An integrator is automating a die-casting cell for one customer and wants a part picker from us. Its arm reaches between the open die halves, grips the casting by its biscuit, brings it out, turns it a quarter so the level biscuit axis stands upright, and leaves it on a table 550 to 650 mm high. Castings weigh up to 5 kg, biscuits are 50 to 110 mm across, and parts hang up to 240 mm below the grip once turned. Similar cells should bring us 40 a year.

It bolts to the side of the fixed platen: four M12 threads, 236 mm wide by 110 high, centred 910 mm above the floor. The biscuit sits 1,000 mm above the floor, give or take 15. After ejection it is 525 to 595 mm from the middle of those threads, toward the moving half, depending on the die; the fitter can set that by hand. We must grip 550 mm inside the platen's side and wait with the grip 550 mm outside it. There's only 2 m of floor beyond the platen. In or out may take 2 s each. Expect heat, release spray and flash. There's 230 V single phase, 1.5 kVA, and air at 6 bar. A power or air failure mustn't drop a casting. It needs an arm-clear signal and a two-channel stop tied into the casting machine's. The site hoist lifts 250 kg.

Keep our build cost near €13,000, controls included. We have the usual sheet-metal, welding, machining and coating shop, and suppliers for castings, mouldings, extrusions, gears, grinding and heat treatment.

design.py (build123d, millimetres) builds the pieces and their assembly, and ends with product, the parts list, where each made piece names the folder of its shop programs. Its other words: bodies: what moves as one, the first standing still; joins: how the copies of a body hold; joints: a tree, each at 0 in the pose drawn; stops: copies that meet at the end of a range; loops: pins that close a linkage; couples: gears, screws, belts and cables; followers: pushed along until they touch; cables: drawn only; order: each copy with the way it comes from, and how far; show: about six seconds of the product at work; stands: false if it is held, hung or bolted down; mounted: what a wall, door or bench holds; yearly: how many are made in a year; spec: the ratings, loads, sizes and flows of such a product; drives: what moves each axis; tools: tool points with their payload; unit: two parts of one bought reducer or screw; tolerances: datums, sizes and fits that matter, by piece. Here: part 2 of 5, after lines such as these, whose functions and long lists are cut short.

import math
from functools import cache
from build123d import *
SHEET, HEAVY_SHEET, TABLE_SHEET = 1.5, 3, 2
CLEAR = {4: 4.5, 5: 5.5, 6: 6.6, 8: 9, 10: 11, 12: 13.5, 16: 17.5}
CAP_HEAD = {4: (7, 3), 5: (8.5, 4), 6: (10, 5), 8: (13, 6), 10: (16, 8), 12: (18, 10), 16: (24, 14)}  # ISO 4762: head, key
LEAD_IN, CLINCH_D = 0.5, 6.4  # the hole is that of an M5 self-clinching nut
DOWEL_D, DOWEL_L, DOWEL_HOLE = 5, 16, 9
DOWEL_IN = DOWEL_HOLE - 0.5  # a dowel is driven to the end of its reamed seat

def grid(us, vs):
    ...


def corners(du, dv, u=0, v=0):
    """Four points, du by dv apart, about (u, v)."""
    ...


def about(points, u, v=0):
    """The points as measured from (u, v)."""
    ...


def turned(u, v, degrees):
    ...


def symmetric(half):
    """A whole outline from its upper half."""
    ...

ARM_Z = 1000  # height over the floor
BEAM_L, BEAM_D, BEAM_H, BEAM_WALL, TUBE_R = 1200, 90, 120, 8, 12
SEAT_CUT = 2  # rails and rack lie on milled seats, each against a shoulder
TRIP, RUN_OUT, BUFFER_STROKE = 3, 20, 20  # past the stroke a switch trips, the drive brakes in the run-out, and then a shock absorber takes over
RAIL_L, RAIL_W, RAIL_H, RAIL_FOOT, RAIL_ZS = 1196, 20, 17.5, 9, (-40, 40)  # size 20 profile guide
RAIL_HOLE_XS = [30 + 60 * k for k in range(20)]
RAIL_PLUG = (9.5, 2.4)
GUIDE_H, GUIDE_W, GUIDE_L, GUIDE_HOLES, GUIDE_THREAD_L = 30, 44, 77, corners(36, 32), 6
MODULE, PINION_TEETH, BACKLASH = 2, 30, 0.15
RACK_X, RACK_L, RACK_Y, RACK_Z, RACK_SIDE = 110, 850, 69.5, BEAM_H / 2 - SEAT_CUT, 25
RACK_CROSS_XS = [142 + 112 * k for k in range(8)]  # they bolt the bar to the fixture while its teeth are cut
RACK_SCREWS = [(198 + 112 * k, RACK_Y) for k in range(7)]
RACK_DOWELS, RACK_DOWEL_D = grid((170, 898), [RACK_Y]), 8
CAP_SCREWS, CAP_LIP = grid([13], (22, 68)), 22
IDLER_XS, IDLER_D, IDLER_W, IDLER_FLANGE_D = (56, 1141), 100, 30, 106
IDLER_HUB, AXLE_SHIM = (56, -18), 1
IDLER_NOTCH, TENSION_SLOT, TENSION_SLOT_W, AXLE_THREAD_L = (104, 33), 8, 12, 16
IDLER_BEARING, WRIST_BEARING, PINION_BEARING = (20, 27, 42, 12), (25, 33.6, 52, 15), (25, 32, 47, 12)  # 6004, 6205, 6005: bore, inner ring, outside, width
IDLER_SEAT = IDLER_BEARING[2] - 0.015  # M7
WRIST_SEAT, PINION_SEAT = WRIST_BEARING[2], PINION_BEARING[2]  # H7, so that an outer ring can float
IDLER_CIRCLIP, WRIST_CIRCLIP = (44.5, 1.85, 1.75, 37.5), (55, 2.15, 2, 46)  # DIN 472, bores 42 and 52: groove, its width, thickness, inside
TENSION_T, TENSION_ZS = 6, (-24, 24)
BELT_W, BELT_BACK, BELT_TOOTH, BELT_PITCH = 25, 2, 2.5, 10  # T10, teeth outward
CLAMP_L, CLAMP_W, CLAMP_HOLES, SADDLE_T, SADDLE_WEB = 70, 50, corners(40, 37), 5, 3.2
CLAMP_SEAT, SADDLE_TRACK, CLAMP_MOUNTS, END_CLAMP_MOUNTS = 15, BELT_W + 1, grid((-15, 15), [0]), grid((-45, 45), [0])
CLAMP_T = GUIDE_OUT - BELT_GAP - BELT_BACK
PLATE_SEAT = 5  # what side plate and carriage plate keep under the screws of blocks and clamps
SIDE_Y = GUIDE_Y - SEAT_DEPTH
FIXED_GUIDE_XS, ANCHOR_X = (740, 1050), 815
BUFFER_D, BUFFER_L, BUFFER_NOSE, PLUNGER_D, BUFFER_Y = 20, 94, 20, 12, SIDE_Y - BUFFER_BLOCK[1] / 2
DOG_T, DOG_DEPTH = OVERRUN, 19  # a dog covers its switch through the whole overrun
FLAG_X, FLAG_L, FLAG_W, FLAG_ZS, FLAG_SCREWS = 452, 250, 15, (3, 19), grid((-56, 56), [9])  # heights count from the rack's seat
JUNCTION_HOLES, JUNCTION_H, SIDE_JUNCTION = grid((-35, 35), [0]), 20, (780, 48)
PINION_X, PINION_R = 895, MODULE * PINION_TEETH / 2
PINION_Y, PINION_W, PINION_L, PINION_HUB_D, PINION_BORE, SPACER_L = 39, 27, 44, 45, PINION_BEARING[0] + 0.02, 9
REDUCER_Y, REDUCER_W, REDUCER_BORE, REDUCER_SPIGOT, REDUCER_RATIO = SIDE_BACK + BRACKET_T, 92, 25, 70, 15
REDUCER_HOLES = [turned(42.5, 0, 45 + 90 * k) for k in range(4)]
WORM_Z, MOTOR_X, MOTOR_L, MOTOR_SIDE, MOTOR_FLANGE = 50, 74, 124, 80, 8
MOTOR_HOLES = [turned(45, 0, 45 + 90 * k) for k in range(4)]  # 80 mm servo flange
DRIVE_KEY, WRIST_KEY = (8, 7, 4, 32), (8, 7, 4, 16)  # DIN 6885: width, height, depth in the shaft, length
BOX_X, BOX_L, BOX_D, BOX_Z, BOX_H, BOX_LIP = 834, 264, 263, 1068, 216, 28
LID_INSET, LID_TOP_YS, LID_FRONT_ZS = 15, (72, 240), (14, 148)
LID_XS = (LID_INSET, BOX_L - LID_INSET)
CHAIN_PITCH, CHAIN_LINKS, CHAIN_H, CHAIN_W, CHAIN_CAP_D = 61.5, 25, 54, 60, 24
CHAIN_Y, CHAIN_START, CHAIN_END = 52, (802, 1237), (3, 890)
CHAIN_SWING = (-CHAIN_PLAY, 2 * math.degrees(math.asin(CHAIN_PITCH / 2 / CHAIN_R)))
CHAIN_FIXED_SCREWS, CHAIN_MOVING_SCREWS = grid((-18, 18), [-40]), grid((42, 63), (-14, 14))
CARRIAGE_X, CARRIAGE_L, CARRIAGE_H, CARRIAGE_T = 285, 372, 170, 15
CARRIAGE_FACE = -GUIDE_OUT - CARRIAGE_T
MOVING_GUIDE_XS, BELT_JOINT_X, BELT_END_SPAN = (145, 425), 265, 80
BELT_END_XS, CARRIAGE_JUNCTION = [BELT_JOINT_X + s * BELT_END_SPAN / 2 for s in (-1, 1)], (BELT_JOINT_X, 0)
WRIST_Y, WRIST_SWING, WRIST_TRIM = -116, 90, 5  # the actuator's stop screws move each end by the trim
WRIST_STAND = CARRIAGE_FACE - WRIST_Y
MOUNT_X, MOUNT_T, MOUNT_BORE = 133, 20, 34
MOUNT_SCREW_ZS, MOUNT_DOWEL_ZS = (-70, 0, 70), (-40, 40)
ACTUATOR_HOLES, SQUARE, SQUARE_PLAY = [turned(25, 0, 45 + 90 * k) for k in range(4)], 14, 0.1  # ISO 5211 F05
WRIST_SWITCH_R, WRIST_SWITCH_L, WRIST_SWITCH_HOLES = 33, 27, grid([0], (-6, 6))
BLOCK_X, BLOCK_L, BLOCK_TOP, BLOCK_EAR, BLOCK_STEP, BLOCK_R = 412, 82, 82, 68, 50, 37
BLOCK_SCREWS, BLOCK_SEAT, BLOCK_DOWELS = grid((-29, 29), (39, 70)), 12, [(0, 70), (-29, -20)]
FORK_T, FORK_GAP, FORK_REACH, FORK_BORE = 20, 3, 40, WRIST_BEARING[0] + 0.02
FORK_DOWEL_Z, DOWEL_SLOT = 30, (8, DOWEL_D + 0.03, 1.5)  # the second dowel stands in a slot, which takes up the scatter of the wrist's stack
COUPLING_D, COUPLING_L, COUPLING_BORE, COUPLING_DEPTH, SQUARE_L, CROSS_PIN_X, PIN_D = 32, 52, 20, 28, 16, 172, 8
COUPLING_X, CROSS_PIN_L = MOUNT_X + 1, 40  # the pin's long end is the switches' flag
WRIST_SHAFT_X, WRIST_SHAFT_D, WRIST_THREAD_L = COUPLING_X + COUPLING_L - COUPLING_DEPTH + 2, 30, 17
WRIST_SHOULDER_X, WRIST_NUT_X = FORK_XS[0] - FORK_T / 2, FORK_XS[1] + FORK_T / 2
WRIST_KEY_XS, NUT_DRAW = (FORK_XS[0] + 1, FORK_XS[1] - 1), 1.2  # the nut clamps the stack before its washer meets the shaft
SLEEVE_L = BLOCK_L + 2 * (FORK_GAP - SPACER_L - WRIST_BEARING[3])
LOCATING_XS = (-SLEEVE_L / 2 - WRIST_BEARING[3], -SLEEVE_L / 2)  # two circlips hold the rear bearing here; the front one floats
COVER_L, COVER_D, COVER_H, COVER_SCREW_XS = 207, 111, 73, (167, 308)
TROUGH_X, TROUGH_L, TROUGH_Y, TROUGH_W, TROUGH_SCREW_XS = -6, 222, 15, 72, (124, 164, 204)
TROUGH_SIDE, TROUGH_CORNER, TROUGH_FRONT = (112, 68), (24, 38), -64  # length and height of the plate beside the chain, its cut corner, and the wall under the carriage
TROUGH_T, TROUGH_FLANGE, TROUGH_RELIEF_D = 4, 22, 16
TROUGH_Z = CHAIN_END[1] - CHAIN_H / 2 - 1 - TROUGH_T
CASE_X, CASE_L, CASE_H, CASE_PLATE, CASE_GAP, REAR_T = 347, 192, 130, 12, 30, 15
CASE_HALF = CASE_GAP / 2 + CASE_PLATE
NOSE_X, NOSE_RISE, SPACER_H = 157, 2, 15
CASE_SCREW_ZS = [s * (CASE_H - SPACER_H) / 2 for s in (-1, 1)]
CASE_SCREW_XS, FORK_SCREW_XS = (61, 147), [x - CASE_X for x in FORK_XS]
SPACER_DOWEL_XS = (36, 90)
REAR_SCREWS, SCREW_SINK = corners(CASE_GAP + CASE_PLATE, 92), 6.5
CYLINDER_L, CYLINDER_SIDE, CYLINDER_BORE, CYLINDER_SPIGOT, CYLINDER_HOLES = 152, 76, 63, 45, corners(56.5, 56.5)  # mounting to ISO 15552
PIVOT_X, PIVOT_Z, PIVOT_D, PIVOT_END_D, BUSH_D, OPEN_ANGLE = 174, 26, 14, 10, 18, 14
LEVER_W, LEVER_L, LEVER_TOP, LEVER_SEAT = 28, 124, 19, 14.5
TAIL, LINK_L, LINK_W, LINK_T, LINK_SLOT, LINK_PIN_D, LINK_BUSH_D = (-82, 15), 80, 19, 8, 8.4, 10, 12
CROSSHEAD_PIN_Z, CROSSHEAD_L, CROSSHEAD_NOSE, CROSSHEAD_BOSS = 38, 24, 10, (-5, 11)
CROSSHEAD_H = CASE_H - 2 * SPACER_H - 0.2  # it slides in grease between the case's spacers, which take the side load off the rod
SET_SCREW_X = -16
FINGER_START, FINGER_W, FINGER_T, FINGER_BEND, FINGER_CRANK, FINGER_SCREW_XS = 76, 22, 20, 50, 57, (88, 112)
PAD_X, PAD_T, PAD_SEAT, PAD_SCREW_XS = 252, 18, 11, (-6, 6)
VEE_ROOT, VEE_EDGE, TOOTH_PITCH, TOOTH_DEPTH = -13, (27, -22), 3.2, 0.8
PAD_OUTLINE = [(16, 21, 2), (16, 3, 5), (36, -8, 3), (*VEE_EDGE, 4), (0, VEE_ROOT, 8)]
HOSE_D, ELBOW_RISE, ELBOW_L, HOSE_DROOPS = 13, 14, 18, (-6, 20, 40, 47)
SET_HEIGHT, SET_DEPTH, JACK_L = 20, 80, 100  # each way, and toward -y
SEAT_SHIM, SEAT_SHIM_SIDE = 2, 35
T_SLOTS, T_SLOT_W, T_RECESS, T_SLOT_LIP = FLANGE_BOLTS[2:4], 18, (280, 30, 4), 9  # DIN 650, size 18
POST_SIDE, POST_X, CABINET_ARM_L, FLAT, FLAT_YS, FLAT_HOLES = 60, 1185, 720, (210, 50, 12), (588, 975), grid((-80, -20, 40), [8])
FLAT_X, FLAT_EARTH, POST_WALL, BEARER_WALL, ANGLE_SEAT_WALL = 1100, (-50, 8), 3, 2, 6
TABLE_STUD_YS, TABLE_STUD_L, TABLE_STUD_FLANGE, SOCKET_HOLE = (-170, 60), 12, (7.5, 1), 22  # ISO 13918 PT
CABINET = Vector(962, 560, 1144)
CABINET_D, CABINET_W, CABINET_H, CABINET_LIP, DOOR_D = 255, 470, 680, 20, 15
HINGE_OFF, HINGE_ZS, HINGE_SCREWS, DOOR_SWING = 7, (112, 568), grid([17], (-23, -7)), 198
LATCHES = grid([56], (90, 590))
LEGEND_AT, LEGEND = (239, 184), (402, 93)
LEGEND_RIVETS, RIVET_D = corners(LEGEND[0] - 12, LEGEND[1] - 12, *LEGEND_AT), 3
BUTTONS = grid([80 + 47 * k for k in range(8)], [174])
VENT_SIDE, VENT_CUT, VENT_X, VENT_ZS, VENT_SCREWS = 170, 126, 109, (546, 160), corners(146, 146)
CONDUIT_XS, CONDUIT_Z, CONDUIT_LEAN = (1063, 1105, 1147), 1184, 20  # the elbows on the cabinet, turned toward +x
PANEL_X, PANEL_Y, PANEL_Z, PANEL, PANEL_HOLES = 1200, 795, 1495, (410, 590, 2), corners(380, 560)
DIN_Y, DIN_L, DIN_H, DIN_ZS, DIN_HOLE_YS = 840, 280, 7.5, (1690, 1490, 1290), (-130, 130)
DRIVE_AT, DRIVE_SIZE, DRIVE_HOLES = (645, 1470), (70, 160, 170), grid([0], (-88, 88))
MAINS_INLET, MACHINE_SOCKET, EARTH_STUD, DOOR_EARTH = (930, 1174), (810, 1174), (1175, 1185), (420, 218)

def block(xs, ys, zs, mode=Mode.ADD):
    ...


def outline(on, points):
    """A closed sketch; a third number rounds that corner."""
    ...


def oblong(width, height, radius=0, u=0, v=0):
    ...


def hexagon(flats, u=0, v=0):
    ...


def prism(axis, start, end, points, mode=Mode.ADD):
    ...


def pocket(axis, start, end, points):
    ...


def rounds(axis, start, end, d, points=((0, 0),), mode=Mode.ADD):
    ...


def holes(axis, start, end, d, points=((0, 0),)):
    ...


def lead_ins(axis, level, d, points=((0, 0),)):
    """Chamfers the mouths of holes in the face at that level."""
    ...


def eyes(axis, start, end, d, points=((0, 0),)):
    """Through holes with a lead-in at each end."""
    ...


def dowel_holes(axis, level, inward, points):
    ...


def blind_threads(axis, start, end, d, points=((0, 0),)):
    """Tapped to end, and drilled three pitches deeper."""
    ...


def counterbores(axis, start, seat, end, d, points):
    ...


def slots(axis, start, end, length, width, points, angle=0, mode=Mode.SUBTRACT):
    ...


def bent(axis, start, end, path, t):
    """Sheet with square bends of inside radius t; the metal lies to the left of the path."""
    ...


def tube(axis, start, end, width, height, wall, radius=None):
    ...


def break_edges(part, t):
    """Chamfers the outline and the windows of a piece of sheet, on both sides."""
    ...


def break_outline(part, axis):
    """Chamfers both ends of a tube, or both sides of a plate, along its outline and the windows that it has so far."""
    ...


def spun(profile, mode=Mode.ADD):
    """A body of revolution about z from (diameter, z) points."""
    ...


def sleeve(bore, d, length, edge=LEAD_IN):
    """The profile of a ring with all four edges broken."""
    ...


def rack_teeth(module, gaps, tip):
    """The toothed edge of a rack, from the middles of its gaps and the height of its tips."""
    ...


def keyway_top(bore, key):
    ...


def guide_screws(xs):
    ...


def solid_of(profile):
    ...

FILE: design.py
def make_box_lid(broken=True):
    with BuildPart() as part:
        bent("x", 0, BOX_L, [(BOX_D - HEAVY_SHEET - 1, BOX_H), (0, BOX_H), (0, 0)], SHEET)
        holes("z", BOX_H - SHEET, BOX_H, 6.5, grid(LID_XS, LID_TOP_YS))
        holes("y", 0, SHEET, 6.5, grid(LID_XS, LID_FRONT_ZS))
        if broken:
            break_edges(part, SHEET)
    return part.part


# Beam
RAIL_SHOULDER, RACK_SHOULDER = RAIL_ZS[1] - RAIL_W / 2, RACK_Y - RACK_SIDE / 2 - BEAM_D / 2
RACK_SEAT_XS = (RACK_X - 8, RACK_X + RACK_L + 8)


def make_beam(broken=True):
    """Its origin lies on the tube's axis, at the rear end."""
    side, top, (notch_l, notch_h) = BEAM_D / 2, BEAM_H / 2, IDLER_NOTCH
    with BuildPart() as part:
        tube("x", 0, BEAM_L, BEAM_D, BEAM_H, BEAM_WALL, TUBE_R)
        for y, z in corners(2, 2):
            block((0, BEAM_L), (y * (side - SEAT_CUT), y * side), (z * RAIL_SHOULDER, z * top), Mode.SUBTRACT)
        pocket("z", RACK_Z, top, [*[(x, RACK_SHOULDER, 6) for x in RACK_SEAT_XS], *grid(RACK_SEAT_XS[::-1], [side])])
        for x in (0, BEAM_L):
            pocket("y", -side, side, oblong(2 * notch_l, notch_h, 6, x))
        if broken:
            break_outline(part, Axis.X)
        holes("y", -side, side, 5, grid(RAIL_HOLE_XS, RAIL_ZS))
        holes("z", -top, top, 5, about(CAP_SCREWS, 0, side))
        holes("z", -top, top, CLEAR[10], [(IDLER_XS[0], 0)])
        slots("z", -top, top, TENSION_SLOT_W + TENSION_SLOT, TENSION_SLOT_W, [(IDLER_XS[1], 0)])
        holes("z", 0, top, CLEAR[6], about(RACK_SCREWS, 0, side))
        holes("z", 0, top, RACK_DOWEL_D, about(RACK_DOWELS, 0, side))
        holes("z", -top, 0, 14, about(RACK_SCREWS + RACK_DOWELS, 0, side))  # for the driver and the reamer
    return part.part


RACK_GAPS = [x for k in range(-200, 200) if 3 < (x := PINION_X - RACK_X + k * math.pi * MODULE) < RACK_L - 3]


def make_rack():
    half = RACK_SIDE / 2
    with BuildPart() as part:
        prism("y", -half, half, [(RACK_L, RACK_SIDE), (RACK_L, 0), (0, 0), (0, RACK_SIDE), *rack_teeth(MODULE, RACK_GAPS, RACK_SIDE)])
        holes("y", -half, half, 7, about(grid(RACK_CROSS_XS, [12]), RACK_X))
        blind_threads("z", 0, 10, 6, about(RACK_SCREWS, RACK_X, RACK_Y))
        holes("z", 0, 10, RACK_DOWEL_D, about(RACK_DOWELS, RACK_X, RACK_Y))
        blind_threads("y", half, half - 8, 4, about(FLAG_SCREWS, RACK_X - FLAG_X))
    return part.part


def make_clear_flag(broken=True):  # its origin lies on the rack's lower rear edge
    low, high = FLAG_ZS
    with BuildPart() as part:
        bent("x", -FLAG_L / 2, FLAG_L / 2, [(FLAG_W, high), (0, high), (0, low)], SHEET)
        holes("y", 0, SHEET, CLEAR[4], FLAG_SCREWS)
        if broken:
            break_edges(part, SHEET)
    return part.part


def make_rear_cap():
    top = BEAM_H / 2 + SHEET
    with BuildPart() as part:
        bent("y", TUBE_R - BEAM_D / 2, BEAM_D / 2 - TUBE_R, [(CAP_LIP, top), (-2 * SHEET, top), (-2 * SHEET, -top), (CAP_LIP, -top)], SHEET)
        prism("x", -2 * SHEET, -SHEET, oblong(BEAM_D, BEAM_H - 5, 6))
        holes("z", -top, top, 6, about(CAP_SCREWS, 0, BEAM_D / 2))
    return part.part


def make_tension_plate():
    with BuildPart() as part:
        prism("x", 0, TENSION_T, oblong(BEAM_D, BEAM_H, TUBE_R))
        holes("x", 0, TENSION_T, 7, grid([0], TENSION_ZS))
    return part.part


IDLER_RIM = [IDLER_HUB, (IDLER_HUB[0], -IDLER_W / 2), (IDLER_FLANGE_D, -IDLER_W / 2), (IDLER_FLANGE_D, 2 - IDLER_W / 2), (IDLER_D, 2 - IDLER_W / 2),
             (IDLER_D, IDLER_W / 2 - 2), (IDLER_FLANGE_D, IDLER_W / 2 - 2), (IDLER_FLANGE_D, IDLER_W / 2)]
IDLER_BORE = [(IDLER_BEARING[2] - 5, IDLER_W / 2), (IDLER_BEARING[2] - 5, IDLER_BEARING[3]), (IDLER_SEAT, IDLER_BEARING[3]),
              (IDLER_SEAT, IDLER_HUB[1] + 1), (IDLER_BEARING[2] + 1, IDLER_HUB[1])]
BORE_GROOVE = (IDLER_CIRCLIP[0], -IDLER_BEARING[3] - IDLER_CIRCLIP[1], -IDLER_BEARING[3])


def make_idler():
    with BuildPart() as part:
        spun(IDLER_RIM + IDLER_BORE)
        holes("z", *BORE_GROOVE[1:], BORE_GROOVE[0])
    return part.part


AXLE_HALF = BEAM_H / 2 - BEAM_WALL
AXLE_TOP = AXLE_HALF - AXLE_SHIM  # the shim is chosen to suit the tube
CIRCLIP_GROOVE = (19, IDLER_BEARING[3], IDLER_BEARING[3] + 1.3)  # DIN 471, shaft 20
IDLER_AXLE = [(24, -AXLE_HALF), (25, LEAD_IN - AXLE_HALF), (25, -IDLER_BEARING[3]), (IDLER_BEARING[0], -IDLER_BEARING[3]), (IDLER_BEARING[0], 16),
              (19.6, 17), (19.6, AXLE_TOP - LEAD_IN), (18.6, AXLE_TOP)]


def make_idler_axle():
    d, low, high = CIRCLIP_GROOVE
    with BuildPart() as part:
        spun(solid_of(IDLER_AXLE))
        spun([(d, low), (d + 4, low), (d + 4, high), (d, high)], Mode.SUBTRACT)
        for end, inward in ((-AXLE_HALF, 1), (AXLE_TOP, -1)):
            blind_threads("z", end, end + inward * AXLE_THREAD_L, 10)
        holes("x", -13, 13, 6, grid([0], TENSION_ZS))
    return part.part


CLAMP_GROOVE, END_CLAMP_L = (5.5, BELT_TOOTH + 0.2), CLAMP_L + BELT_END_SPAN
END_CLAMP_HOLES = [point for x in BELT_END_XS for point in about(CLAMP_HOLES, BELT_JOINT_X - x)]


def clamp_grooves(length):
    count = length // BELT_PITCH // 2
    return grid([k * BELT_PITCH for k in range(-count, count + 1)], [0])


def clamp_plate(length, screws, mounts):
    prism("z", 0, CLAMP_T, oblong(length, CLAMP_W, 1))
    with Locations(*clamp_grooves(length)):
        Box(CLAMP_GROOVE[0], CLAMP_W, 2 * CLAMP_GROOVE[1], mode=Mode.SUBTRACT)
    counterbores("z", CLAMP_T, CLAMP_SEAT, 0, 5, screws)
    blind_threads("z", CLAMP_T, CLAMP_T - 13, 6, mounts)


def make_belt_clamp():
    with BuildPart() as part:
        clamp_plate(CLAMP_L, CLAMP_HOLES, CLAMP_MOUNTS)
    return part.part


def make_belt_end_clamp():  # both ends of the belt meet under its middle
    with BuildPart() as part:
        clamp_plate(END_CLAMP_L, END_CLAMP_HOLES, END_CLAMP_MOUNTS)
    return part.part


def make_belt_saddle():  # lies behind the belt and pulls it into the clamp
    with BuildPart() as part:
        prism("z", -SADDLE_WEB, SADDLE_T - SADDLE_WEB, oblong(CLAMP_L, CLAMP_W, 3))
        pocket("z", 0, SADDLE_T, oblong(CLAMP_L, SADDLE_TRACK))
        holes("z", -SADDLE_WEB, SADDLE_T, 5, CLAMP_HOLES)
    return part.part


def make_stop_dog():  # its origin is the beam's lower rear corner
    reach = SIDE_Y - 2 - BEAM_D
    with BuildPart() as part:
        prism("x", -DOG_T / 2, DOG_T / 2, [(-48, 0), (-6, 0), (-2, -4, 7.5), (reach, -4), (reach, -34, 2), (3, -34, 2), (3, -DOG_DEPTH, 7.5), (-48, -DOG_DEPTH, 2)])
    return part.part


# Carriage and wrist
def make_carriage_plate():
    """Its origin lies in the middle of its back."""
    t, top = CARRIAGE_T, CARRIAGE_H / 2
    mount = [MOUNT_X + MOUNT_T / 2 - CARRIAGE_X]
    with BuildPart() as part:
        prism("y", -t, 0, oblong(CARRIAGE_L, CARRIAGE_H, 1))
        counterbores("y", -t, -PLATE_SEAT, 0, 5, about(guide_screws(MOVING_GUIDE_XS), CARRIAGE_X))
        counterbores("y", -t, -PLATE_SEAT, 0, 6, about(END_CLAMP_MOUNTS, CARRIAGE_X - BELT_JOINT_X))
        counterbores("y", 0, -8.5, -t, 8, grid(mount, MOUNT_SCREW_ZS))
        holes("y", -t, 0, 8, about(BLOCK_SCREWS, CARRIAGE_X - BLOCK_X))
        eyes("y", -t, 0, DOWEL_D, grid(mount, MOUNT_DOWEL_ZS) + about(BLOCK_DOWELS, CARRIAGE_X - BLOCK_X))
        holes("y", -t, 0, 4, [(CARRIAGE_JUNCTION[0] - CARRIAGE_X, u) for u, _ in JUNCTION_HOLES])
        blind_threads("z", top, top - 11, 5, about(grid(COVER_SCREW_XS, [-t / 2]), CARRIAGE_X))
        blind_threads("z", -top, 15 - top, 6, about(grid(TROUGH_SCREW_XS, [-t / 2]), CARRIAGE_X))
    return part.part


WRIST_SWITCH_SCREWS = [turned(WRIST_SWITCH_R + u, v, a) for a in (0, WRIST_SWING) for u, v in WRIST_SWITCH_HOLES]


def make_actuator_plate():
    with BuildPart() as part:
        prism("x", 0, MOUNT_T, symmetric([(WRIST_STAND, 81), (-18, 81, 2), (-18, 34, 7), (-42, 34, 2)]))
        holes("x", 0, MOUNT_T, MOUNT_BORE)
        counterbores("x", MOUNT_T, MOUNT_T - 9, 0, 6, ACTUATOR_HOLES)
        holes("x", 0, MOUNT_T, 3.3, WRIST_SWITCH_SCREWS)
        holes("x", MOUNT_T, MOUNT_T - 10, 4, WRIST_SWITCH_SCREWS)
        blind_threads("y", WRIST_STAND, WRIST_STAND - 16, 8, grid([MOUNT_T / 2], MOUNT_SCREW_ZS))
        dowel_holes("y", WRIST_STAND, -1, grid([MOUNT_T / 2], MOUNT_DOWEL_ZS))
    return part.part


WRIST_GROOVES = [(x, x + side * WRIST_CIRCLIP[1]) for x, side in zip(LOCATING_XS, (-1, 1))]


def make_bearing_block():
    half, ear = BLOCK_L / 2, WRIST_STAND - BLOCK_EAR
    with BuildPart() as part:
        prism("x", -half, half, [(WRIST_STAND, -30, 1), (WRIST_STAND, BLOCK_TOP, 1), (ear, BLOCK_TOP, 2), (ear, BLOCK_STEP, 10),
                                 (-32, BLOCK_STEP, 2), (-41, -41, BLOCK_R)])  # both flanks lean away for the trimmed swing
        eyes("x", -half, half, WRIST_SEAT)
        for start, end in WRIST_GROOVES:
            holes("x", start, end, WRIST_CIRCLIP[0])
        counterbores("y", -FORK_REACH, ear + BLOCK_SEAT, WRIST_STAND, 8, BLOCK_SCREWS)
        dowel_holes("y", WRIST_STAND, -1, BLOCK_DOWELS)
    return part.part


INNER_SLEEVE = sleeve(WRIST_BEARING[0] + 0.2, 31, SLEEVE_L)
SPACER_RING = sleeve(WRIST_BEARING[0] + 0.2, 32, SPACER_L, 0.3)


def make_inner_sleeve():
    with BuildPart() as part:
        spun(INNER_SLEEVE)
    return part.part


def make_spacer_ring():
    with BuildPart() as part:
        spun(SPACER_RING)
    return part.part


WRIST_SHAFT = about([(COUPLING_BORE - 1.02, WRIST_SHAFT_X), (COUPLING_BORE - 0.02, WRIST_SHAFT_X + LEAD_IN), (COUPLING_BORE - 0.02, COUPLING_X + COUPLING_L),
                     (WRIST_SHAFT_D, COUPLING_X + COUPLING_L), (WRIST_SHAFT_D, WRIST_SHOULDER_X), (WRIST_BEARING[0], WRIST_SHOULDER_X), (WRIST_BEARING[0], WRIST_NUT_X - NUT_DRAW - LEAD_IN),
                     (WRIST_BEARING[0] - 1, WRIST_NUT_X - NUT_DRAW), (20, WRIST_NUT_X - NUT_DRAW), (20, WRIST_NUT_X + WRIST_THREAD_L - 1), (18, WRIST_NUT_X + WRIST_THREAD_L)], 0, WRIST_SHAFT_X)
THREAD_RELIEF = (17.7, WRIST_NUT_X - NUT_DRAW - WRIST_SHAFT_X, WRIST_NUT_X - NUT_DRAW + 3 - WRIST_SHAFT_X)  # for M20 x 1.5


def make_wrist_shaft():
    width, _, depth, length = WRIST_KEY
    d, low, high = THREAD_RELIEF
    with BuildPart() as part:
        spun(solid_of(WRIST_SHAFT))
        spun([(d, low), (d + 4, low), (d + 4, high), (d, high)], Mode.SUBTRACT)
        slots("x", WRIST_BEARING[0] / 2 - depth, WRIST_BEARING[0] / 2, length, width, about(grid([0], WRIST_KEY_XS), 0, WRIST_SHAFT_X), 90)
        holes("x", -COUPLING_BORE, COUPLING_BORE, PIN_D, [(0, CROSS_PIN_X - WRIST_SHAFT_X)])
    return part.part


COUPLING = [(17, -SQUARE_L), (18, LEAD_IN - SQUARE_L), (18, 0), (COUPLING_D - 1, 0), (COUPLING_D, LEAD_IN), (COUPLING_D, COUPLING_L - LEAD_IN), (COUPLING_D - 1, COUPLING_L)]
COUPLING_SOCKET = [(COUPLING_BORE + 1, COUPLING_L), (COUPLING_BORE, COUPLING_L - LEAD_IN), (COUPLING_BORE, COUPLING_L - COUPLING_DEPTH)]


def make_coupling():  # its square fits the ISO 5211 socket
    with BuildPart() as part:
        spun(solid_of(COUPLING + COUPLING_SOCKET))
        with Locations((0, 0, -SQUARE_L / 2)), PolarLocations(SQUARE - SQUARE_PLAY / 2, 4):
            Box(SQUARE, 2 * SQUARE, SQUARE_L, mode=Mode.SUBTRACT)
        holes("x", -COUPLING_D, COUPLING_D, PIN_D, [(0, CROSS_PIN_X - COUPLING_X)])
    return part.part


def make_fork_arm():
    half = FORK_T / 2
    with BuildPart() as part:
        prism("x", -half, half, symmetric([(-FORK_REACH, CASE_H / 2), (-2, CASE_H / 2, 2), (30, 20, 8)]))
        holes("x", -half, half, FORK_BORE)
        chamfer([e for e in part.edges().filter_by(GeomType.CIRCLE) if e.is_closed], LEAD_IN)
        block((-half, half), (0, keyway_top(WRIST_BEARING[0], WRIST_KEY)), (-WRIST_KEY[0] / 2, WRIST_KEY[0] / 2), Mode.SUBTRACT)
        blind_threads("y", -FORK_REACH, 15 - FORK_REACH, 6, grid([0], CASE_SCREW_ZS))
        dowel_holes("y", -FORK_REACH, 1, [(0, FORK_DOWEL_Z)])
    return part.part


def make_wrist_cover():
    """Its origin lies on the carriage plate's upper rear edge."""
    with BuildPart() as part:
        bent("x", 0, COVER_L, [(0, SHEET), (-COVER_D, SHEET), (-COVER_D, -COVER_H)], SHEET)
        pocket("y", -COVER_D, SHEET - COVER_D, oblong(2 * MOUNT_T + 4, 62, 2, v=-COVER_H))
        holes("z", 0, SHEET, CLEAR[5], about(grid(COVER_SCREW_XS, [-CARRIAGE_T / 2]), MOUNT_X))
    return part.part


def make_chain_bracket():
    """A tray under the chain's end. A plate stands beside the chain; past it the floor reaches forward and folds up to the carriage, round the hoses."""
    t, (side_l, side_h), (cut_l, cut_h) = TROUGH_T, TROUGH_SIDE, TROUGH_CORNER
    rise, front, screw_y = ARM_Z - CARRIAGE_H / 2 - TROUGH_Z, TROUGH_FRONT - TROUGH_Y, CARRIAGE_FACE + CARRIAGE_T / 2 - TROUGH_Y
    lip_screws = about(grid(TROUGH_SCREW_XS, [screw_y]), TROUGH_X)
    flange = [(TROUGH_W - t, 0), (TROUGH_W - t, -TROUGH_FLANGE)]  # the back edge folds down and carries the overhanging chain past the relief
    relief_w, relief_y = 1.5 * t, 4 * t + TROUGH_RELIEF_D / 2
    with BuildPart() as part:
        bent("x", 0, TROUGH_L, [(relief_y, 0), *flange], t)
        bent("x", 0, side_l, [(0, side_h), (0, 0), *flange], t)
        bent("x", side_l + relief_w, TROUGH_L, [(screw_y + 11, rise), (front, rise), (front, 0), *flange], t)
        holes("z", 0, t, TROUGH_RELIEF_D, [(side_l + relief_w / 2, relief_y)])  # the relief's round end
        pocket("y", 0, t, [(0, side_h - cut_h), (cut_l, side_h), (0, side_h)])
        holes("z", rise - t, rise, 7, lip_screws)
        holes("z", 0, t, 13, lip_screws)  # for the driver
        holes("z", 0, t, 7, about(CHAIN_MOVING_SCREWS, TROUGH_X - CHAIN_END[0], TROUGH_Y - CHAIN_Y))
    return part.part


# Gripper
CASE_OUTLINE = symmetric([(0, CASE_H / 2), (NOSE_X + 4, CASE_H / 2), (CASE_L, 38, 12)])
PIVOTS = grid([PIVOT_X], (PIVOT_Z, -PIVOT_Z))


def make_case_front_plate():
    with BuildPart() as part:
        prism("y", -CASE_PLATE - NOSE_RISE, 0, CASE_OUTLINE)
        block((0, NOSE_X), (-CASE_PLATE - NOSE_RISE, -CASE_PLATE), (-CASE_H, CASE_H), Mode.SUBTRACT)
        counterbores("y", -CASE_PLATE, SCREW_SINK - CASE_PLATE, 0, 6, grid([*CASE_SCREW_XS, *FORK_SCREW_XS], CASE_SCREW_ZS))
        holes("y", -CASE_PLATE - NOSE_RISE, 0, PIVOT_END_D, PIVOTS)
        lead_ins("y", 0, PIVOT_END_D, PIVOTS)
        blind_threads("x", 0, 12, 5, about(REAR_SCREWS[:2], -CASE_GAP / 2))
    return part.part


def make_case_back_plate():
    with BuildPart() as part:
        prism("y", 0, CASE_PLATE, CASE_OUTLINE)
        holes("y", 0, CASE_PLATE, 6, grid(CASE_SCREW_XS, CASE_SCREW_ZS))
        holes("y", 0, CASE_PLATE, CLEAR[6], grid(FORK_SCREW_XS, CASE_SCREW_ZS))
        dowel_holes("y", CASE_PLATE, -1, [(FORK_SCREW_XS[0], FORK_DOWEL_Z)])
        pocket("y", CASE_PLATE - DOWEL_IN, CASE_PLATE, oblong(*DOWEL_SLOT, FORK_SCREW_XS[1], FORK_DOWEL_Z))
        eyes("y", 0, CASE_PLATE, DOWEL_D, grid(SPACER_DOWEL_XS, CASE_SCREW_ZS))
        eyes("y", 0, CASE_PLATE, PIVOT_END_D, PIVOTS)
        blind_threads("x", 0, 12, 5, about(REAR_SCREWS[2:], CASE_GAP / 2))
    return part.part


def make_case_spacer():
    with BuildPart() as part:
        block((0, NOSE_X), (-CASE_GAP / 2, CASE_GAP / 2), (-SPACER_H / 2, SPACER_H / 2))
        holes("y", -CASE_GAP / 2, CASE_GAP / 2, CLEAR[6], grid([*CASE_SCREW_XS, *FORK_SCREW_XS], [0]))
        dowel_holes("y", CASE_GAP / 2, -1, grid(SPACER_DOWEL_XS, [0]))
    return part.part


def make_case_rear_plate():
    wing = CYLINDER_SIDE / 2
    with BuildPart() as part:
        prism("x", -REAR_T, 0, symmetric([(wing, wing + 3, 1), (CASE_HALF, wing + 3, 5), (CASE_HALF, CASE_H / 2), (-CASE_HALF, CASE_H / 2), (-CASE_HALF, wing + 3, 5), (-wing, wing + 3, 1)]))
        eyes("x", -REAR_T, 0, CYLINDER_SPIGOT)
        counterbores("x", 0, -9, -REAR_T, 8, CYLINDER_HOLES)
        holes("x", -REAR_T, 0, CLEAR[5], REAR_SCREWS)
    return part.part


LINK_SLOT_X = 12  # from a link pin to the floor of its slot


def make_crosshead():
    half, top, (boss_x, boss_z) = LEVER_W / 2, CROSSHEAD_H / 2, CROSSHEAD_BOSS
    with BuildPart() as part:
        prism("y", -half, half, symmetric([(-CROSSHEAD_L, top, 2), (CROSSHEAD_NOSE, top, 2)]))
        pocket("y", -LINK_SLOT, LINK_SLOT, symmetric([(boss_x, top), (CROSSHEAD_NOSE, top)]))
        for side in (-1, 1):
            pocket("x", -LINK_SLOT_X, boss_x, oblong(2 * LINK_SLOT, top, 6, v=side * (boss_z + top / 2)))
        eyes("y", -half, half, LINK_PIN_D, grid([0], (-CROSSHEAD_PIN_Z, CROSSHEAD_PIN_Z)))
        holes("x", -CROSSHEAD_L, boss_x, 16)  # M16 x 1.5
        holes("y", -half, 0, 6, [(SET_SCREW_X, 0)])
    return part.part


def make_toggle_link():
    with BuildPart() as part:
        slots("y", -LINK_T / 2, LINK_T / 2, LINK_L + LINK_W, LINK_W, [(LINK_L / 2, 0)], mode=Mode.ADD)
        eyes("y", -LINK_T / 2, LINK_T / 2, LINK_BUSH_D, grid((0, LINK_L), [0]))
    return part.part


FINGER_SEAT = symmetric([(FINGER_START - 6, FINGER_W / 2 + 0.2, 6), (LEVER_L + 12, FINGER_W / 2 + 0.2)])


def make_finger_lever():
    """Its origin is the pivot; the finger lies in a groove in its inner side."""
    half, (u, v) = LEVER_W / 2, TAIL
    with BuildPart() as part:
        prism("y", -half, half, [(u - 10, v + 10.5, 9), (u - 10, v - 8, 9), (-8, -16, 20), (LEVER_L, -FINGER_T / 2, 1), (LEVER_L, LEVER_TOP, 2), (0, LEVER_TOP)])
        block((u - 10, u + LINK_SLOT_X), (-LINK_SLOT, 0), (-30, 30), Mode.SUBTRACT)
        pocket("z", -30, FINGER_T / 2, FINGER_SEAT)
        eyes("y", -half, half, BUSH_D)
        eyes("y", -half, half, LINK_PIN_D, [TAIL])
        counterbores("z", LEVER_TOP, LEVER_SEAT, 0, 6, grid(FINGER_SCREW_XS, [0]))
    return part.part


def make_finger():
    """Its origin is the middle of its root; it cranks toward -y."""
    half, reach = FINGER_W / 2, PAD_X - FINGER_START
    with BuildPart() as part:
        prism("z", -FINGER_T / 2, FINGER_T / 2, [(0, half), (0, -half), (reach - half, -half, FINGER_BEND - half), (reach - half, -FINGER_CRANK),
                                                 (reach + half, -FINGER_CRANK), (reach + half, half, FINGER_BEND + half)])
        holes("z", -FINGER_T / 2, FINGER_T / 2, 6, about(grid(FINGER_SCREW_XS, [0]), FINGER_START))
        blind_threads("y", -FINGER_CRANK, 11 - FINGER_CRANK, 5, about(grid(PAD_SCREW_XS, [0]), -reach))
    return part.part


VEE_SLOPE = (VEE_ROOT - VEE_EDGE[1]) / VEE_EDGE[0]
TOOTH_XS, TOOTH_YS = [side * TOOTH_PITCH * k for side in (-1, 1) for k in range(2, 8)], [TOOTH_PITCH * k - PAD_T / 2 for k in range(-2, 3)]


def tooth_root(x):
    return VEE_ROOT + TOOTH_DEPTH - VEE_SLOPE * abs(x)


def make_jaw_pad(toothed=True):
    """Square vee grooves both ways leave teeth that bite into the biscuit."""
    flank = 2 / math.sqrt(1 - VEE_SLOPE ** 2)
    with BuildPart() as part:
        prism("y", -PAD_T, 0, PAD_OUTLINE + [(-p[0], *p[1:]) for p in PAD_OUTLINE[-2::-1]])
        if toothed:
            for x in TOOTH_XS:
                pocket("y", -PAD_T, 0, about([(0, 0), (-3, -3), (3, -3)], -x, -tooth_root(x)))
            for side, y in grid((-1, 1), TOOTH_YS):
                groove = outline(Plane.YZ, about([(0, 0), (-flank, -2), (flank, -2)], -y, -tooth_root(0)))
                extrude(groove, amount=34, dir=Vector(side, 0, -VEE_SLOPE).normalized(), mode=Mode.SUBTRACT)
        holes("y", -PAD_T, 0, CLEAR[5], grid(PAD_SCREW_XS, [0]))
        holes("y", -PAD_T, -PAD_SEAT, 9, grid(PAD_SCREW_XS, [0]))
    return part.part


def pivot_half(seat, end):
    journal, shoulder = PIVOT_D - 0.09, CASE_GAP / 2 - 0.05
    return [(journal, shoulder - 0.5), (journal - 1, shoulder), (seat, shoulder), (seat, end - 0.5), (seat - 1, end)]


PIVOT_FRONT = pivot_half(PIVOT_END_D - 0.02, CASE_HALF - 2)
PIVOT_BACK = pivot_half(PIVOT_END_D + 0.03, CASE_HALF - 0.5)  # the longer end is pressed into the back plate, so that the pin stands still in its bush
PIVOT_PIN = [(d, -z) for d, z in reversed(PIVOT_BACK)] + PIVOT_FRONT
BUSH_L = CASE_GAP - 0.3
BUSH_FLANGE = (22, (BUSH_L - LEVER_W) / 2)  # it is pressed in up to its flange, and then stands equally proud on both sides
PIVOT_BUSH = sleeve(PIVOT_D, BUSH_D + 0.06, BUSH_L, 0.4)  # pressing closes its bore by 0.05, which the pin allows for


def make_pivot_pin():
    with BuildPart() as part:
        spun(solid_of(PIVOT_PIN))
    return part.part


def make_pivot_bush():
    with BuildPart() as part:
        spun([PIVOT_BUSH[0], (BUSH_FLANGE[0], 0), BUSH_FLANGE, (PIVOT_BUSH[2][0], BUSH_FLANGE[1]), *PIVOT_BUSH[3:]])
    return part.part


# Cabinet
HINGE_NUTS = [(u - 0.5, z + v) for z in HINGE_ZS for u, v in HINGE_SCREWS]

def make_cabinet_shell(broken=True):
    d, w, t = CABINET_D, CABINET_W, SHEET
    with BuildPart() as part:
        bent("z", 0, CABINET_H, [(0, CABINET_LIP), (0, 0), (d, 0), (d, w), (0, w), (0, w - CABINET_LIP)], t)
        for y, z in zip((0, w - t), VENT_ZS):
            pocket("y", y, y + t, oblong(VENT_CUT, VENT_CUT, 2, VENT_X, z))
            holes("y", y, y + t, CLEAR[4], about(VENT_SCREWS, -VENT_X, -z))
        holes("y", 0, t, 25.5, about(grid(CONDUIT_XS, [CONDUIT_Z]), CABINET.X, CABINET.Z))
        holes("x", d - t, d, 8.7, about(PANEL_HOLES, CABINET.Y - PANEL_Y, CABINET.Z - PANEL_Z))
        holes("x", d - t, d, 25.5, about([MAINS_INLET, MACHINE_SOCKET], CABINET.Y, CABINET.Z))
        holes("y", w - t, w, 6, about([EARTH_STUD], CABINET.X, CABINET.Z))
        holes("y", w - t, w, CLINCH_D, HINGE_NUTS)
        if broken:
            break_edges(part, t)
    return part.part


def cabinet_end(t):
    """A plate that is welded into the shell, with a lip at the door opening."""
    half = CABINET_W / 2
    prism("z", 0, t, symmetric([(3 * t, half - SHEET), (CABINET_D - SHEET, half - SHEET, SHEET)]))
    bent("y", CABINET_LIP + 0.3 - half, half - CABINET_LIP - 0.3, [(0, CABINET_LIP), (0, 0), (20, 0)], t)


def make_cabinet_roof():
    with BuildPart() as part:
        cabinet_end(SHEET)
    return part.part


CABINET_BOLTS = [(FLAT_X + u, y + v) for y in FLAT_YS for u, v in FLAT_HOLES]
STAND_EARTH = (FLAT_X + FLAT_EARTH[0], FLAT_YS[1] + FLAT_EARTH[1])


def make_cabinet_floor():
    with BuildPart() as part:
        cabinet_end(HEAVY_SHEET)
        for d, points in ((11, CABINET_BOLTS), (22, [STAND_EARTH])):
            holes("z", 0, HEAVY_SHEET, d, about(points, CABINET.X, CABINET.Y + CABINET_W / 2))
    return part.part


def make_door(broken=True):
    w, h, t, lip = CABINET_W, CABINET_H, SHEET, DOOR_D - 1
    corner = 2 * t + 0.5
    with BuildPart() as part:
        bent("z", corner, h - corner, [(lip, w), (0, w), (0, 0), (lip, 0)], t)
        bent("y", corner, w - corner, [(lip, h), (0, h), (0, 0), (lip, 0)], t)
        holes("x", 0, t, 22.5, BUTTONS + LATCHES)  # IEC 60947-5-1 panel holes
        holes("x", 0, t, 6, [DOOR_EARTH])
        holes("x", 0, t, RIVET_D + 0.3, LEGEND_RIVETS)
        if broken:
            break_edges(part, t)
    return part.part


def make_legend_strip(broken=True):
    with BuildPart() as part:
        prism("x", -SHEET, 0, oblong(*LEGEND, 3))
        holes("x", -SHEET, 0, 22.5, about(BUTTONS, *LEGEND_AT))
        holes("x", -SHEET, 0, RIVET_D + 0.3, about(LEGEND_RIVETS, *LEGEND_AT))
        if broken:
            break_edges(part, SHEET)
    return part.part


DIN_SCREWS = [(DIN_Y + y, z) for z in DIN_ZS for y in DIN_HOLE_YS]
DRIVE_SCREWS = about(DRIVE_HOLES, -DRIVE_AT[0], -DRIVE_AT[1])


def make_back_panel(broken=True):
    width, height, t = PANEL
    with BuildPart() as part:
        prism("x", 0, t, oblong(width, height, 5))
        holes("x", 0, t, 7.5, PANEL_HOLES)
        holes("x", 0, t, 4, about(DIN_SCREWS + DRIVE_SCREWS, PANEL_Y, PANEL_Z))
        if broken:
            break_edges(part, t)
    return part.part


# Standard parts
@cache
def make_cap_screw(d, length):
    head, key = CAP_HEAD[d]
    with BuildPart() as part:
        rounds("z", -length, 0, d)
        rounds("z", 0, d, head)
        pocket("z", 0.45 * d, d, hexagon(key))
    return part.part


@cache
def make_ring(bore, d, length):
    with BuildPart() as part:
        rounds("z", 0, length, d)
        holes("z", 0, length, bore)
    return part.part


def make_inner_ring(bore, shoulder, d, width):
    return make_ring(bore, shoulder, width)


def make_outer_ring(bore, shoulder, d, width):
    with BuildPart() as part:
        rounds("z", 0, width, d)
        holes("z", 0, width, shoulder + 0.1)
        for z in (0, width - 0.3):  # the seals lie below the faces
            holes("z", z, z + 0.3, d - (shoulder - bore))
    return part.part


@cache
def make_cross_pin():  # as it sits in its hole; free, it is 8.5 across
    with BuildPart() as part:
        spun(sleeve(PIN_D - 3, PIN_D, CROSS_PIN_L))
        block((0, PIN_D), (-0.3, 0.3), (0, CROSS_PIN_L), Mode.SUBTRACT)
    return part.part


def make_pin(d, length):
    with BuildPart() as part:
        rounds("z", 0, length, d)
        chamfer(part.edges().filter_by(GeomType.CIRCLE), d / 10)
    return part.part


@cache
def make_stud(d, length):
    with BuildPart() as part:
        rounds("z", 0, length, d)
    return part.part


@cache
def make_nut(d, flats, height):
    with BuildPart() as part:
        prism("z", 0, height, hexagon(flats))
        holes("z", 0, height, d)
    return part.part


def make_weld_stud():
    with BuildPart() as part:
        rounds("z", 0, TABLE_STUD_L, 6)
        rounds("z", 0, TABLE_STUD_FLANGE[1], TABLE_STUD_FLANGE[0])
    return part.part


def make_seat_shim():  # the pack is drawn as one leaf
    with BuildPart() as part:
        prism("z", 0, SEAT_SHIM, oblong(SEAT_SHIM_SIDE, SEAT_SHIM_SIDE, 3))
        slots("z", 0, SEAT_SHIM, SEAT_SHIM_SIDE + CLEAR[10], CLEAR[10], [(SEAT_SHIM_SIDE / 2, 0)])
    return part.part


def make_jack_screw():
    with BuildPart() as part:
        rounds("z", -JACK_L, 0, 12)
        prism("z", 0, 7.5, hexagon(18))
    return part.part


def make_clinch_nut():
    with BuildPart() as part:
        spun([(5, -0.9), (CLINCH_D, -0.9), (CLINCH_D, 0), (8.7, 0), (8.7, 2), (5, 2)])
    return part.part


def make_dome_nut():
    with BuildPart() as part:
        prism("z", 0, 9.6, hexagon(18))
        spun([(0, 9), (17, 9), (17, 24, 8), (0, 24)])
        holes("z", 0, 14.4, 12)
    return part.part


@cache
def make_key(key):
    """It lies along z and stands on x = 0."""
    width, height, _, length = key
    with BuildPart() as part:
        slots("x", 0, height, length, width, [(0, 0)], 90, Mode.ADD)
    return part.part


def make_circlip():
    with BuildPart() as part:
        rounds("z", 0, 1.2, 25)
        block((9, 14), (-5, 5), (0, 1.2))
        holes("z", 0, 1.2, CIRCLIP_GROOVE[0])
        block((0, 14), (-1, 1), (0, 1.2), Mode.SUBTRACT)
    return part.part


def make_bore_circlip(groove, width, t, inside):
    with BuildPart() as part:
        rounds("z", -t, 0, groove)
        holes("z", -t, 0, inside)
        block((0, groove), (-5, 5), (-t, 0), Mode.SUBTRACT)
    return part.part


def make_link_bush():
    with BuildPart() as part:
        spun(sleeve(LINK_PIN_D + 0.05, LINK_BUSH_D, LINK_T, 0.3))
    return part.part


def make_slot_nut():
    with BuildPart() as part:
        prism("z", 0, 10, oblong(28, 28, 3))
        slots("z", -6, 0, 26, T_SLOT_W - 0.4, [(0, 0)], mode=Mode.ADD)
        holes("z", -6, 10, 16)
    return part.part


def make_rivet():
    with BuildPart() as part:
        spun(solid_of([(2, -4.7), (5.2, -3), (RIVET_D, -3), (RIVET_D, 0), (5.2, 0), (2, 1.7)]))
    return part.part


def make_cable_gland():
    with BuildPart() as part:
        spun([(0, -8), (12, -8), (12, 5.5), (16.8, 5.5), (16.8, 22, 3), (0, 22)])
        prism("z", 0, 3.5, hexagon(15))
        holes("z", -8, 22, 6.5)
    return part.part


def make_grommet():
    with BuildPart() as part:
        spun([(16, -2), (26, -2), (26, 0), (22, 0), (22, HEAVY_SHEET), (26, HEAVY_SHEET), (26, HEAVY_SHEET + 2), (16, HEAVY_SHEET + 2)])
    return part.part


# Bought units: guides, belt and cable chain
def rail_section(play=0):
    side = [(RAIL_W / 2, 0), (RAIL_W / 2, 6), (RAIL_W / 2 - 2.5, 8.5), (RAIL_W / 2 - 2.5, 11), (RAIL_W / 2, 13.5), (RAIL_W / 2, RAIL_H - 2), (RAIL_W / 2 - 2, RAIL_H + play)]
    return [(u + play, v) for u, v in side] + [(-u - play, v) for u, v in reversed(side)]


def make_rail():
    points = about(grid(RAIL_HOLE_XS, [0]), BEAM_L / 2)
    with BuildPart() as part:
        prism("x", -RAIL_L / 2, RAIL_L / 2, rail_section())
        holes("z", 0, RAIL_H, 6, points)
        holes("z", RAIL_FOOT, RAIL_H, RAIL_PLUG[0], points)
    return part.part


def make_guide_block():
    with BuildPart() as part:
        block((-25, 25), (-GUIDE_W / 2, GUIDE_W / 2), (4.6, GUIDE_H))
        prism("x", -GUIDE_L / 2, GUIDE_L / 2, oblong(GUIDE_W - 1, 24, 2, v=16.6))  # ball returns and scrapers
        pocket("x", -GUIDE_L / 2, GUIDE_L / 2, rail_section(0.03))
        holes("z", GUIDE_H - GUIDE_THREAD_L, GUIDE_H, 5, GUIDE_HOLES)
    return part.part


def make_belt():  # an open length whose ends meet under the carriage's clamp, drawn as a loop
    (rear, front), back = IDLER_XS, IDLER_D / 2 + BELT_BACK
    flanks = ((-2.65, 0), (-1.75, BELT_TOOTH), (1.75, BELT_TOOTH), (2.65, 0))
    run = [(x + u, -back - v) for x in range(ANCHOR_X % BELT_PITCH, front - 4, BELT_PITCH) if x > rear + 4 for u, v in flanks]
    wrapped = [turned(back + v, u, 12 * k) for k in range(-7, 8) for u, v in flanks]
    with BuildPart() as part:
        with BuildSketch():
            Polygon(*run, *about(wrapped, -front), *[(x, -y) for x, y in reversed(run)], *[(rear - u, -v) for u, v in wrapped], align=None)
            with Locations(((rear + front) / 2, 0)):
                SlotCenterToCenter(front - rear, IDLER_D, mode=Mode.SUBTRACT)
        extrude(amount=BELT_W)
    return part.part


def make_buffer():  # its nose is the dead stop
    with BuildPart() as part:
        rounds("z", BUFFER_NOSE - BUFFER_L, BUFFER_NOSE, BUFFER_D)
        holes("z", -BUFFER_STROKE - 1, BUFFER_NOSE, PLUNGER_D + 0.1)
        holes("z", -BUFFER_STROKE - 1, 5, PLUNGER_D + 3.1)
    return part.part


def make_buffer_plunger():
    with BuildPart() as part:
        rounds("z", 0, BUFFER_NOSE + BUFFER_STROKE, PLUNGER_D)
        rounds("z", 0, 5, PLUNGER_D + 3)
    return part.part


CHEEK_YS = (CHAIN_W / 2 - 7.5, CHAIN_W / 2 - 3.5, CHAIN_W / 2)  # inside, lap and outside of a link's side
CHAIN_PIN_D, SIGNAL_D = 16, 6
HOSE_LANES, SIGNAL_LANE = [(-15, 8), (-15, -8), (0, -8), (15, -8)], (15, 9)  # across the chain, and toward the inside of its bend


def chain_joint(x, way, outer):
    """Shapes the end of a link round the pivot at x; the link's body lies toward way. It folds toward +z."""
    r, (inside, lap, outside) = CHAIN_H / 2, CHEEK_YS
    opens, folds = (r * math.tan(math.radians(abs(a) / 2)) for a in CHAIN_SWING)
    pocket("y", -outside, outside, [(x + way * folds, r), (x, 0), (x + way * opens, -r), (x - way, -r), (x - way, r)])
    for side in (-1, 1):
        if outer:
            holes("y", side * (inside - 0.3), side * lap, CHAIN_H + 1, [(x, 0)])
            rounds("y", side * lap, side * outside, CHAIN_H - 0.4, [(x, 0)])
            holes("y", side * lap, side * outside, CHAIN_CAP_D + 0.4, [(x, 0)])
        else:
            holes("y", side * (lap - 0.3), side * outside, CHAIN_H + 1, [(x, 0)])
            rounds("y", side * inside, side * (lap - 0.3), CHAIN_H - 0.4, [(x, 0)])
            holes("y", side * inside, side * lap, CHAIN_PIN_D, [(x, 0)])
    if not outer:  # shingles close the gaps between the lids
        with BuildSketch(Plane.XZ) as shingles:
            with Locations((x, 0)):
                Circle(r - 3.4)
                Circle(r - 5, mode=Mode.SUBTRACT)
                Rectangle(28, CHAIN_H, mode=Mode.INTERSECT)
        extrude(shingles.sketch, amount=inside, both=True)


def chain_duct(start, end):
    prism("x", start, end, oblong(CHAIN_W, CHAIN_H))
    pocket("x", start, end, oblong(2 * CHEEK_YS[0], CHAIN_H - 6))


def strain_relief(start, end):  # each end bracket grips the hoses and the cable
    prism("x", start, end, oblong(CHAIN_W, CHAIN_H))
    holes("x", start, end, HOSE_D, HOSE_LANES)
    holes("x", start, end, SIGNAL_D, [SIGNAL_LANE])


def make_chain_link():
    middle, top, (inside, _, outside) = CHAIN_PITCH / 2, CHAIN_H / 2, CHEEK_YS
    with BuildPart() as part:
        chain_duct(0, CHAIN_PITCH)
        chain_joint(0, 1, outer=True)
        chain_joint(CHAIN_PITCH, -1, outer=False)
        for y, z in corners(2, 2):  # recesses in the cheeks, and the seams and catches of the lids
            pocket("y", y * (outside - 1.5), y * outside, [(middle - 6, z * (top - 2.5)), (middle + 6, z * (top - 2.5)), (middle, z * (top - 11))])
            block((0, CHAIN_PITCH), (y * (inside - 2), y * (inside - 1)), (z * (top - 0.6), z * top), Mode.SUBTRACT)
            block((middle - 5, middle + 5), (y * (inside - 8), y * (inside - 5)), (z * (top - 1.5), z * top), Mode.SUBTRACT)
    return part.part


CHAIN_LUG_X, CHAIN_LUG_HOLES = CHAIN_START[0] - BOX_X - HEAVY_SHEET, [(y, -z) for y, z in CHAIN_FIXED_SCREWS]


def make_chain_fixed_end():
    wall = CHAIN_LUG_X
    with BuildPart() as part:
        chain_duct(wall - 20, 0)
        chain_joint(0, -1, outer=False)
        strain_relief(wall - 20, wall - 14)
        block((wall - 10, wall), (-25, 25), (CHAIN_H / 2 - 1, 48))
        holes("x", wall - 10, wall, 5, CHAIN_LUG_HOLES)
    return part.part


def make_chain_moving_end():
    floor = -CHAIN_H / 2 - 1
    with BuildPart() as part:
        chain_duct(0, 70)
        chain_joint(0, 1, outer=True)
        strain_relief(31, 37)
        block((34, 70), (-CHAIN_W / 2, CHAIN_W / 2), (floor, floor + 8))
        holes("z", floor, floor + 8, 6, CHAIN_MOVING_SCREWS)
    return part.part


def make_chain_pivot_cap():
    inside, lap, outside = CHEEK_YS
    with BuildPart() as part:
        rounds("z", inside - lap + 0.3, 0, CHAIN_PIN_D)
        rounds("z", 0, outside - lap + 0.8, CHAIN_CAP_D)
        block((-5, 5), (-0.7, 0.7), (outside - lap - 0.4, outside), Mode.SUBTRACT)  # slot for a screwdriver
    return part.part


# Bought units: servo motor and worm reducer
WORM_AXIS, WHEEL_HUB_D, WHEEL_YS = (REDUCER_W / 2, WORM_Z), 40, (REDUCER_W / 2 - 15, REDUCER_W / 2 + 15)


def make_reducer_housing():
    with BuildPart() as part:
        prism("y", 0, REDUCER_W, [(-54, -54, 45), (54, -54, 45), (54, 81, 6), (-54, 81, 6)])
        pocket("y", REDUCER_W - 8, REDUCER_W, oblong(96, 75, 4, v=37.5))
        rounds("y", 0, REDUCER_W, 100)
        rounds("y", -3, 0, REDUCER_SPIGOT - 0.02)
        rounds("x", 54, MOTOR_X - 12, 60, [WORM_AXIS])
        prism("x", MOTOR_X - 12, MOTOR_X, oblong(MOTOR_SIDE, MOTOR_SIDE, 6, *WORM_AXIS))
        holes("y", -3, REDUCER_W, WHEEL_HUB_D + 0.1)
        holes("y", *WHEEL_YS, 88)
        holes("x", -44, MOTOR_X, 20.1, [WORM_AXIS])
        holes("x", -44, -35.9, 28.1, [WORM_AXIS])
        holes("x", 33, MOTOR_X, 32, [WORM_AXIS])
        holes("x", MOTOR_X - 4, MOTOR_X, 70, [WORM_AXIS])
        holes("x", MOTOR_X - 12, MOTOR_X, 6, about(MOTOR_HOLES, -WORM_AXIS[0], -WORM_AXIS[1]))
        holes("y", 0, 12, 6, REDUCER_HOLES)
    return part.part


def make_reducer_wheel():
    with BuildPart() as part:
        rounds("y", 0, REDUCER_W, WHEEL_HUB_D)
        rounds("y", WHEEL_YS[0] + 0.1, WHEEL_YS[1] - 0.1, 79.6)
        holes("y", 0, REDUCER_W, REDUCER_BORE)
        block((-DRIVE_KEY[0] / 2, DRIVE_KEY[0] / 2), (0, REDUCER_W), (-keyway_top(REDUCER_BORE, DRIVE_KEY), 0), Mode.SUBTRACT)
    return part.part


def make_reducer_worm():
    with BuildPart() as part:
        rounds("x", -43.9, 34, 20)
        rounds("x", -43.9, -36, 28)  # its locating bearing
        rounds("x", 33.1, MOTOR_X - 5, 30)
        holes("x", MOTOR_X - 33, MOTOR_X, 19)
        block((MOTOR_X - 33, MOTOR_X), (-3, 3), (0, 12.3), Mode.SUBTRACT)
    return part.part


MOTOR_PLUGS, PLUG_Z = [(30, -12), (104, 16)], 50
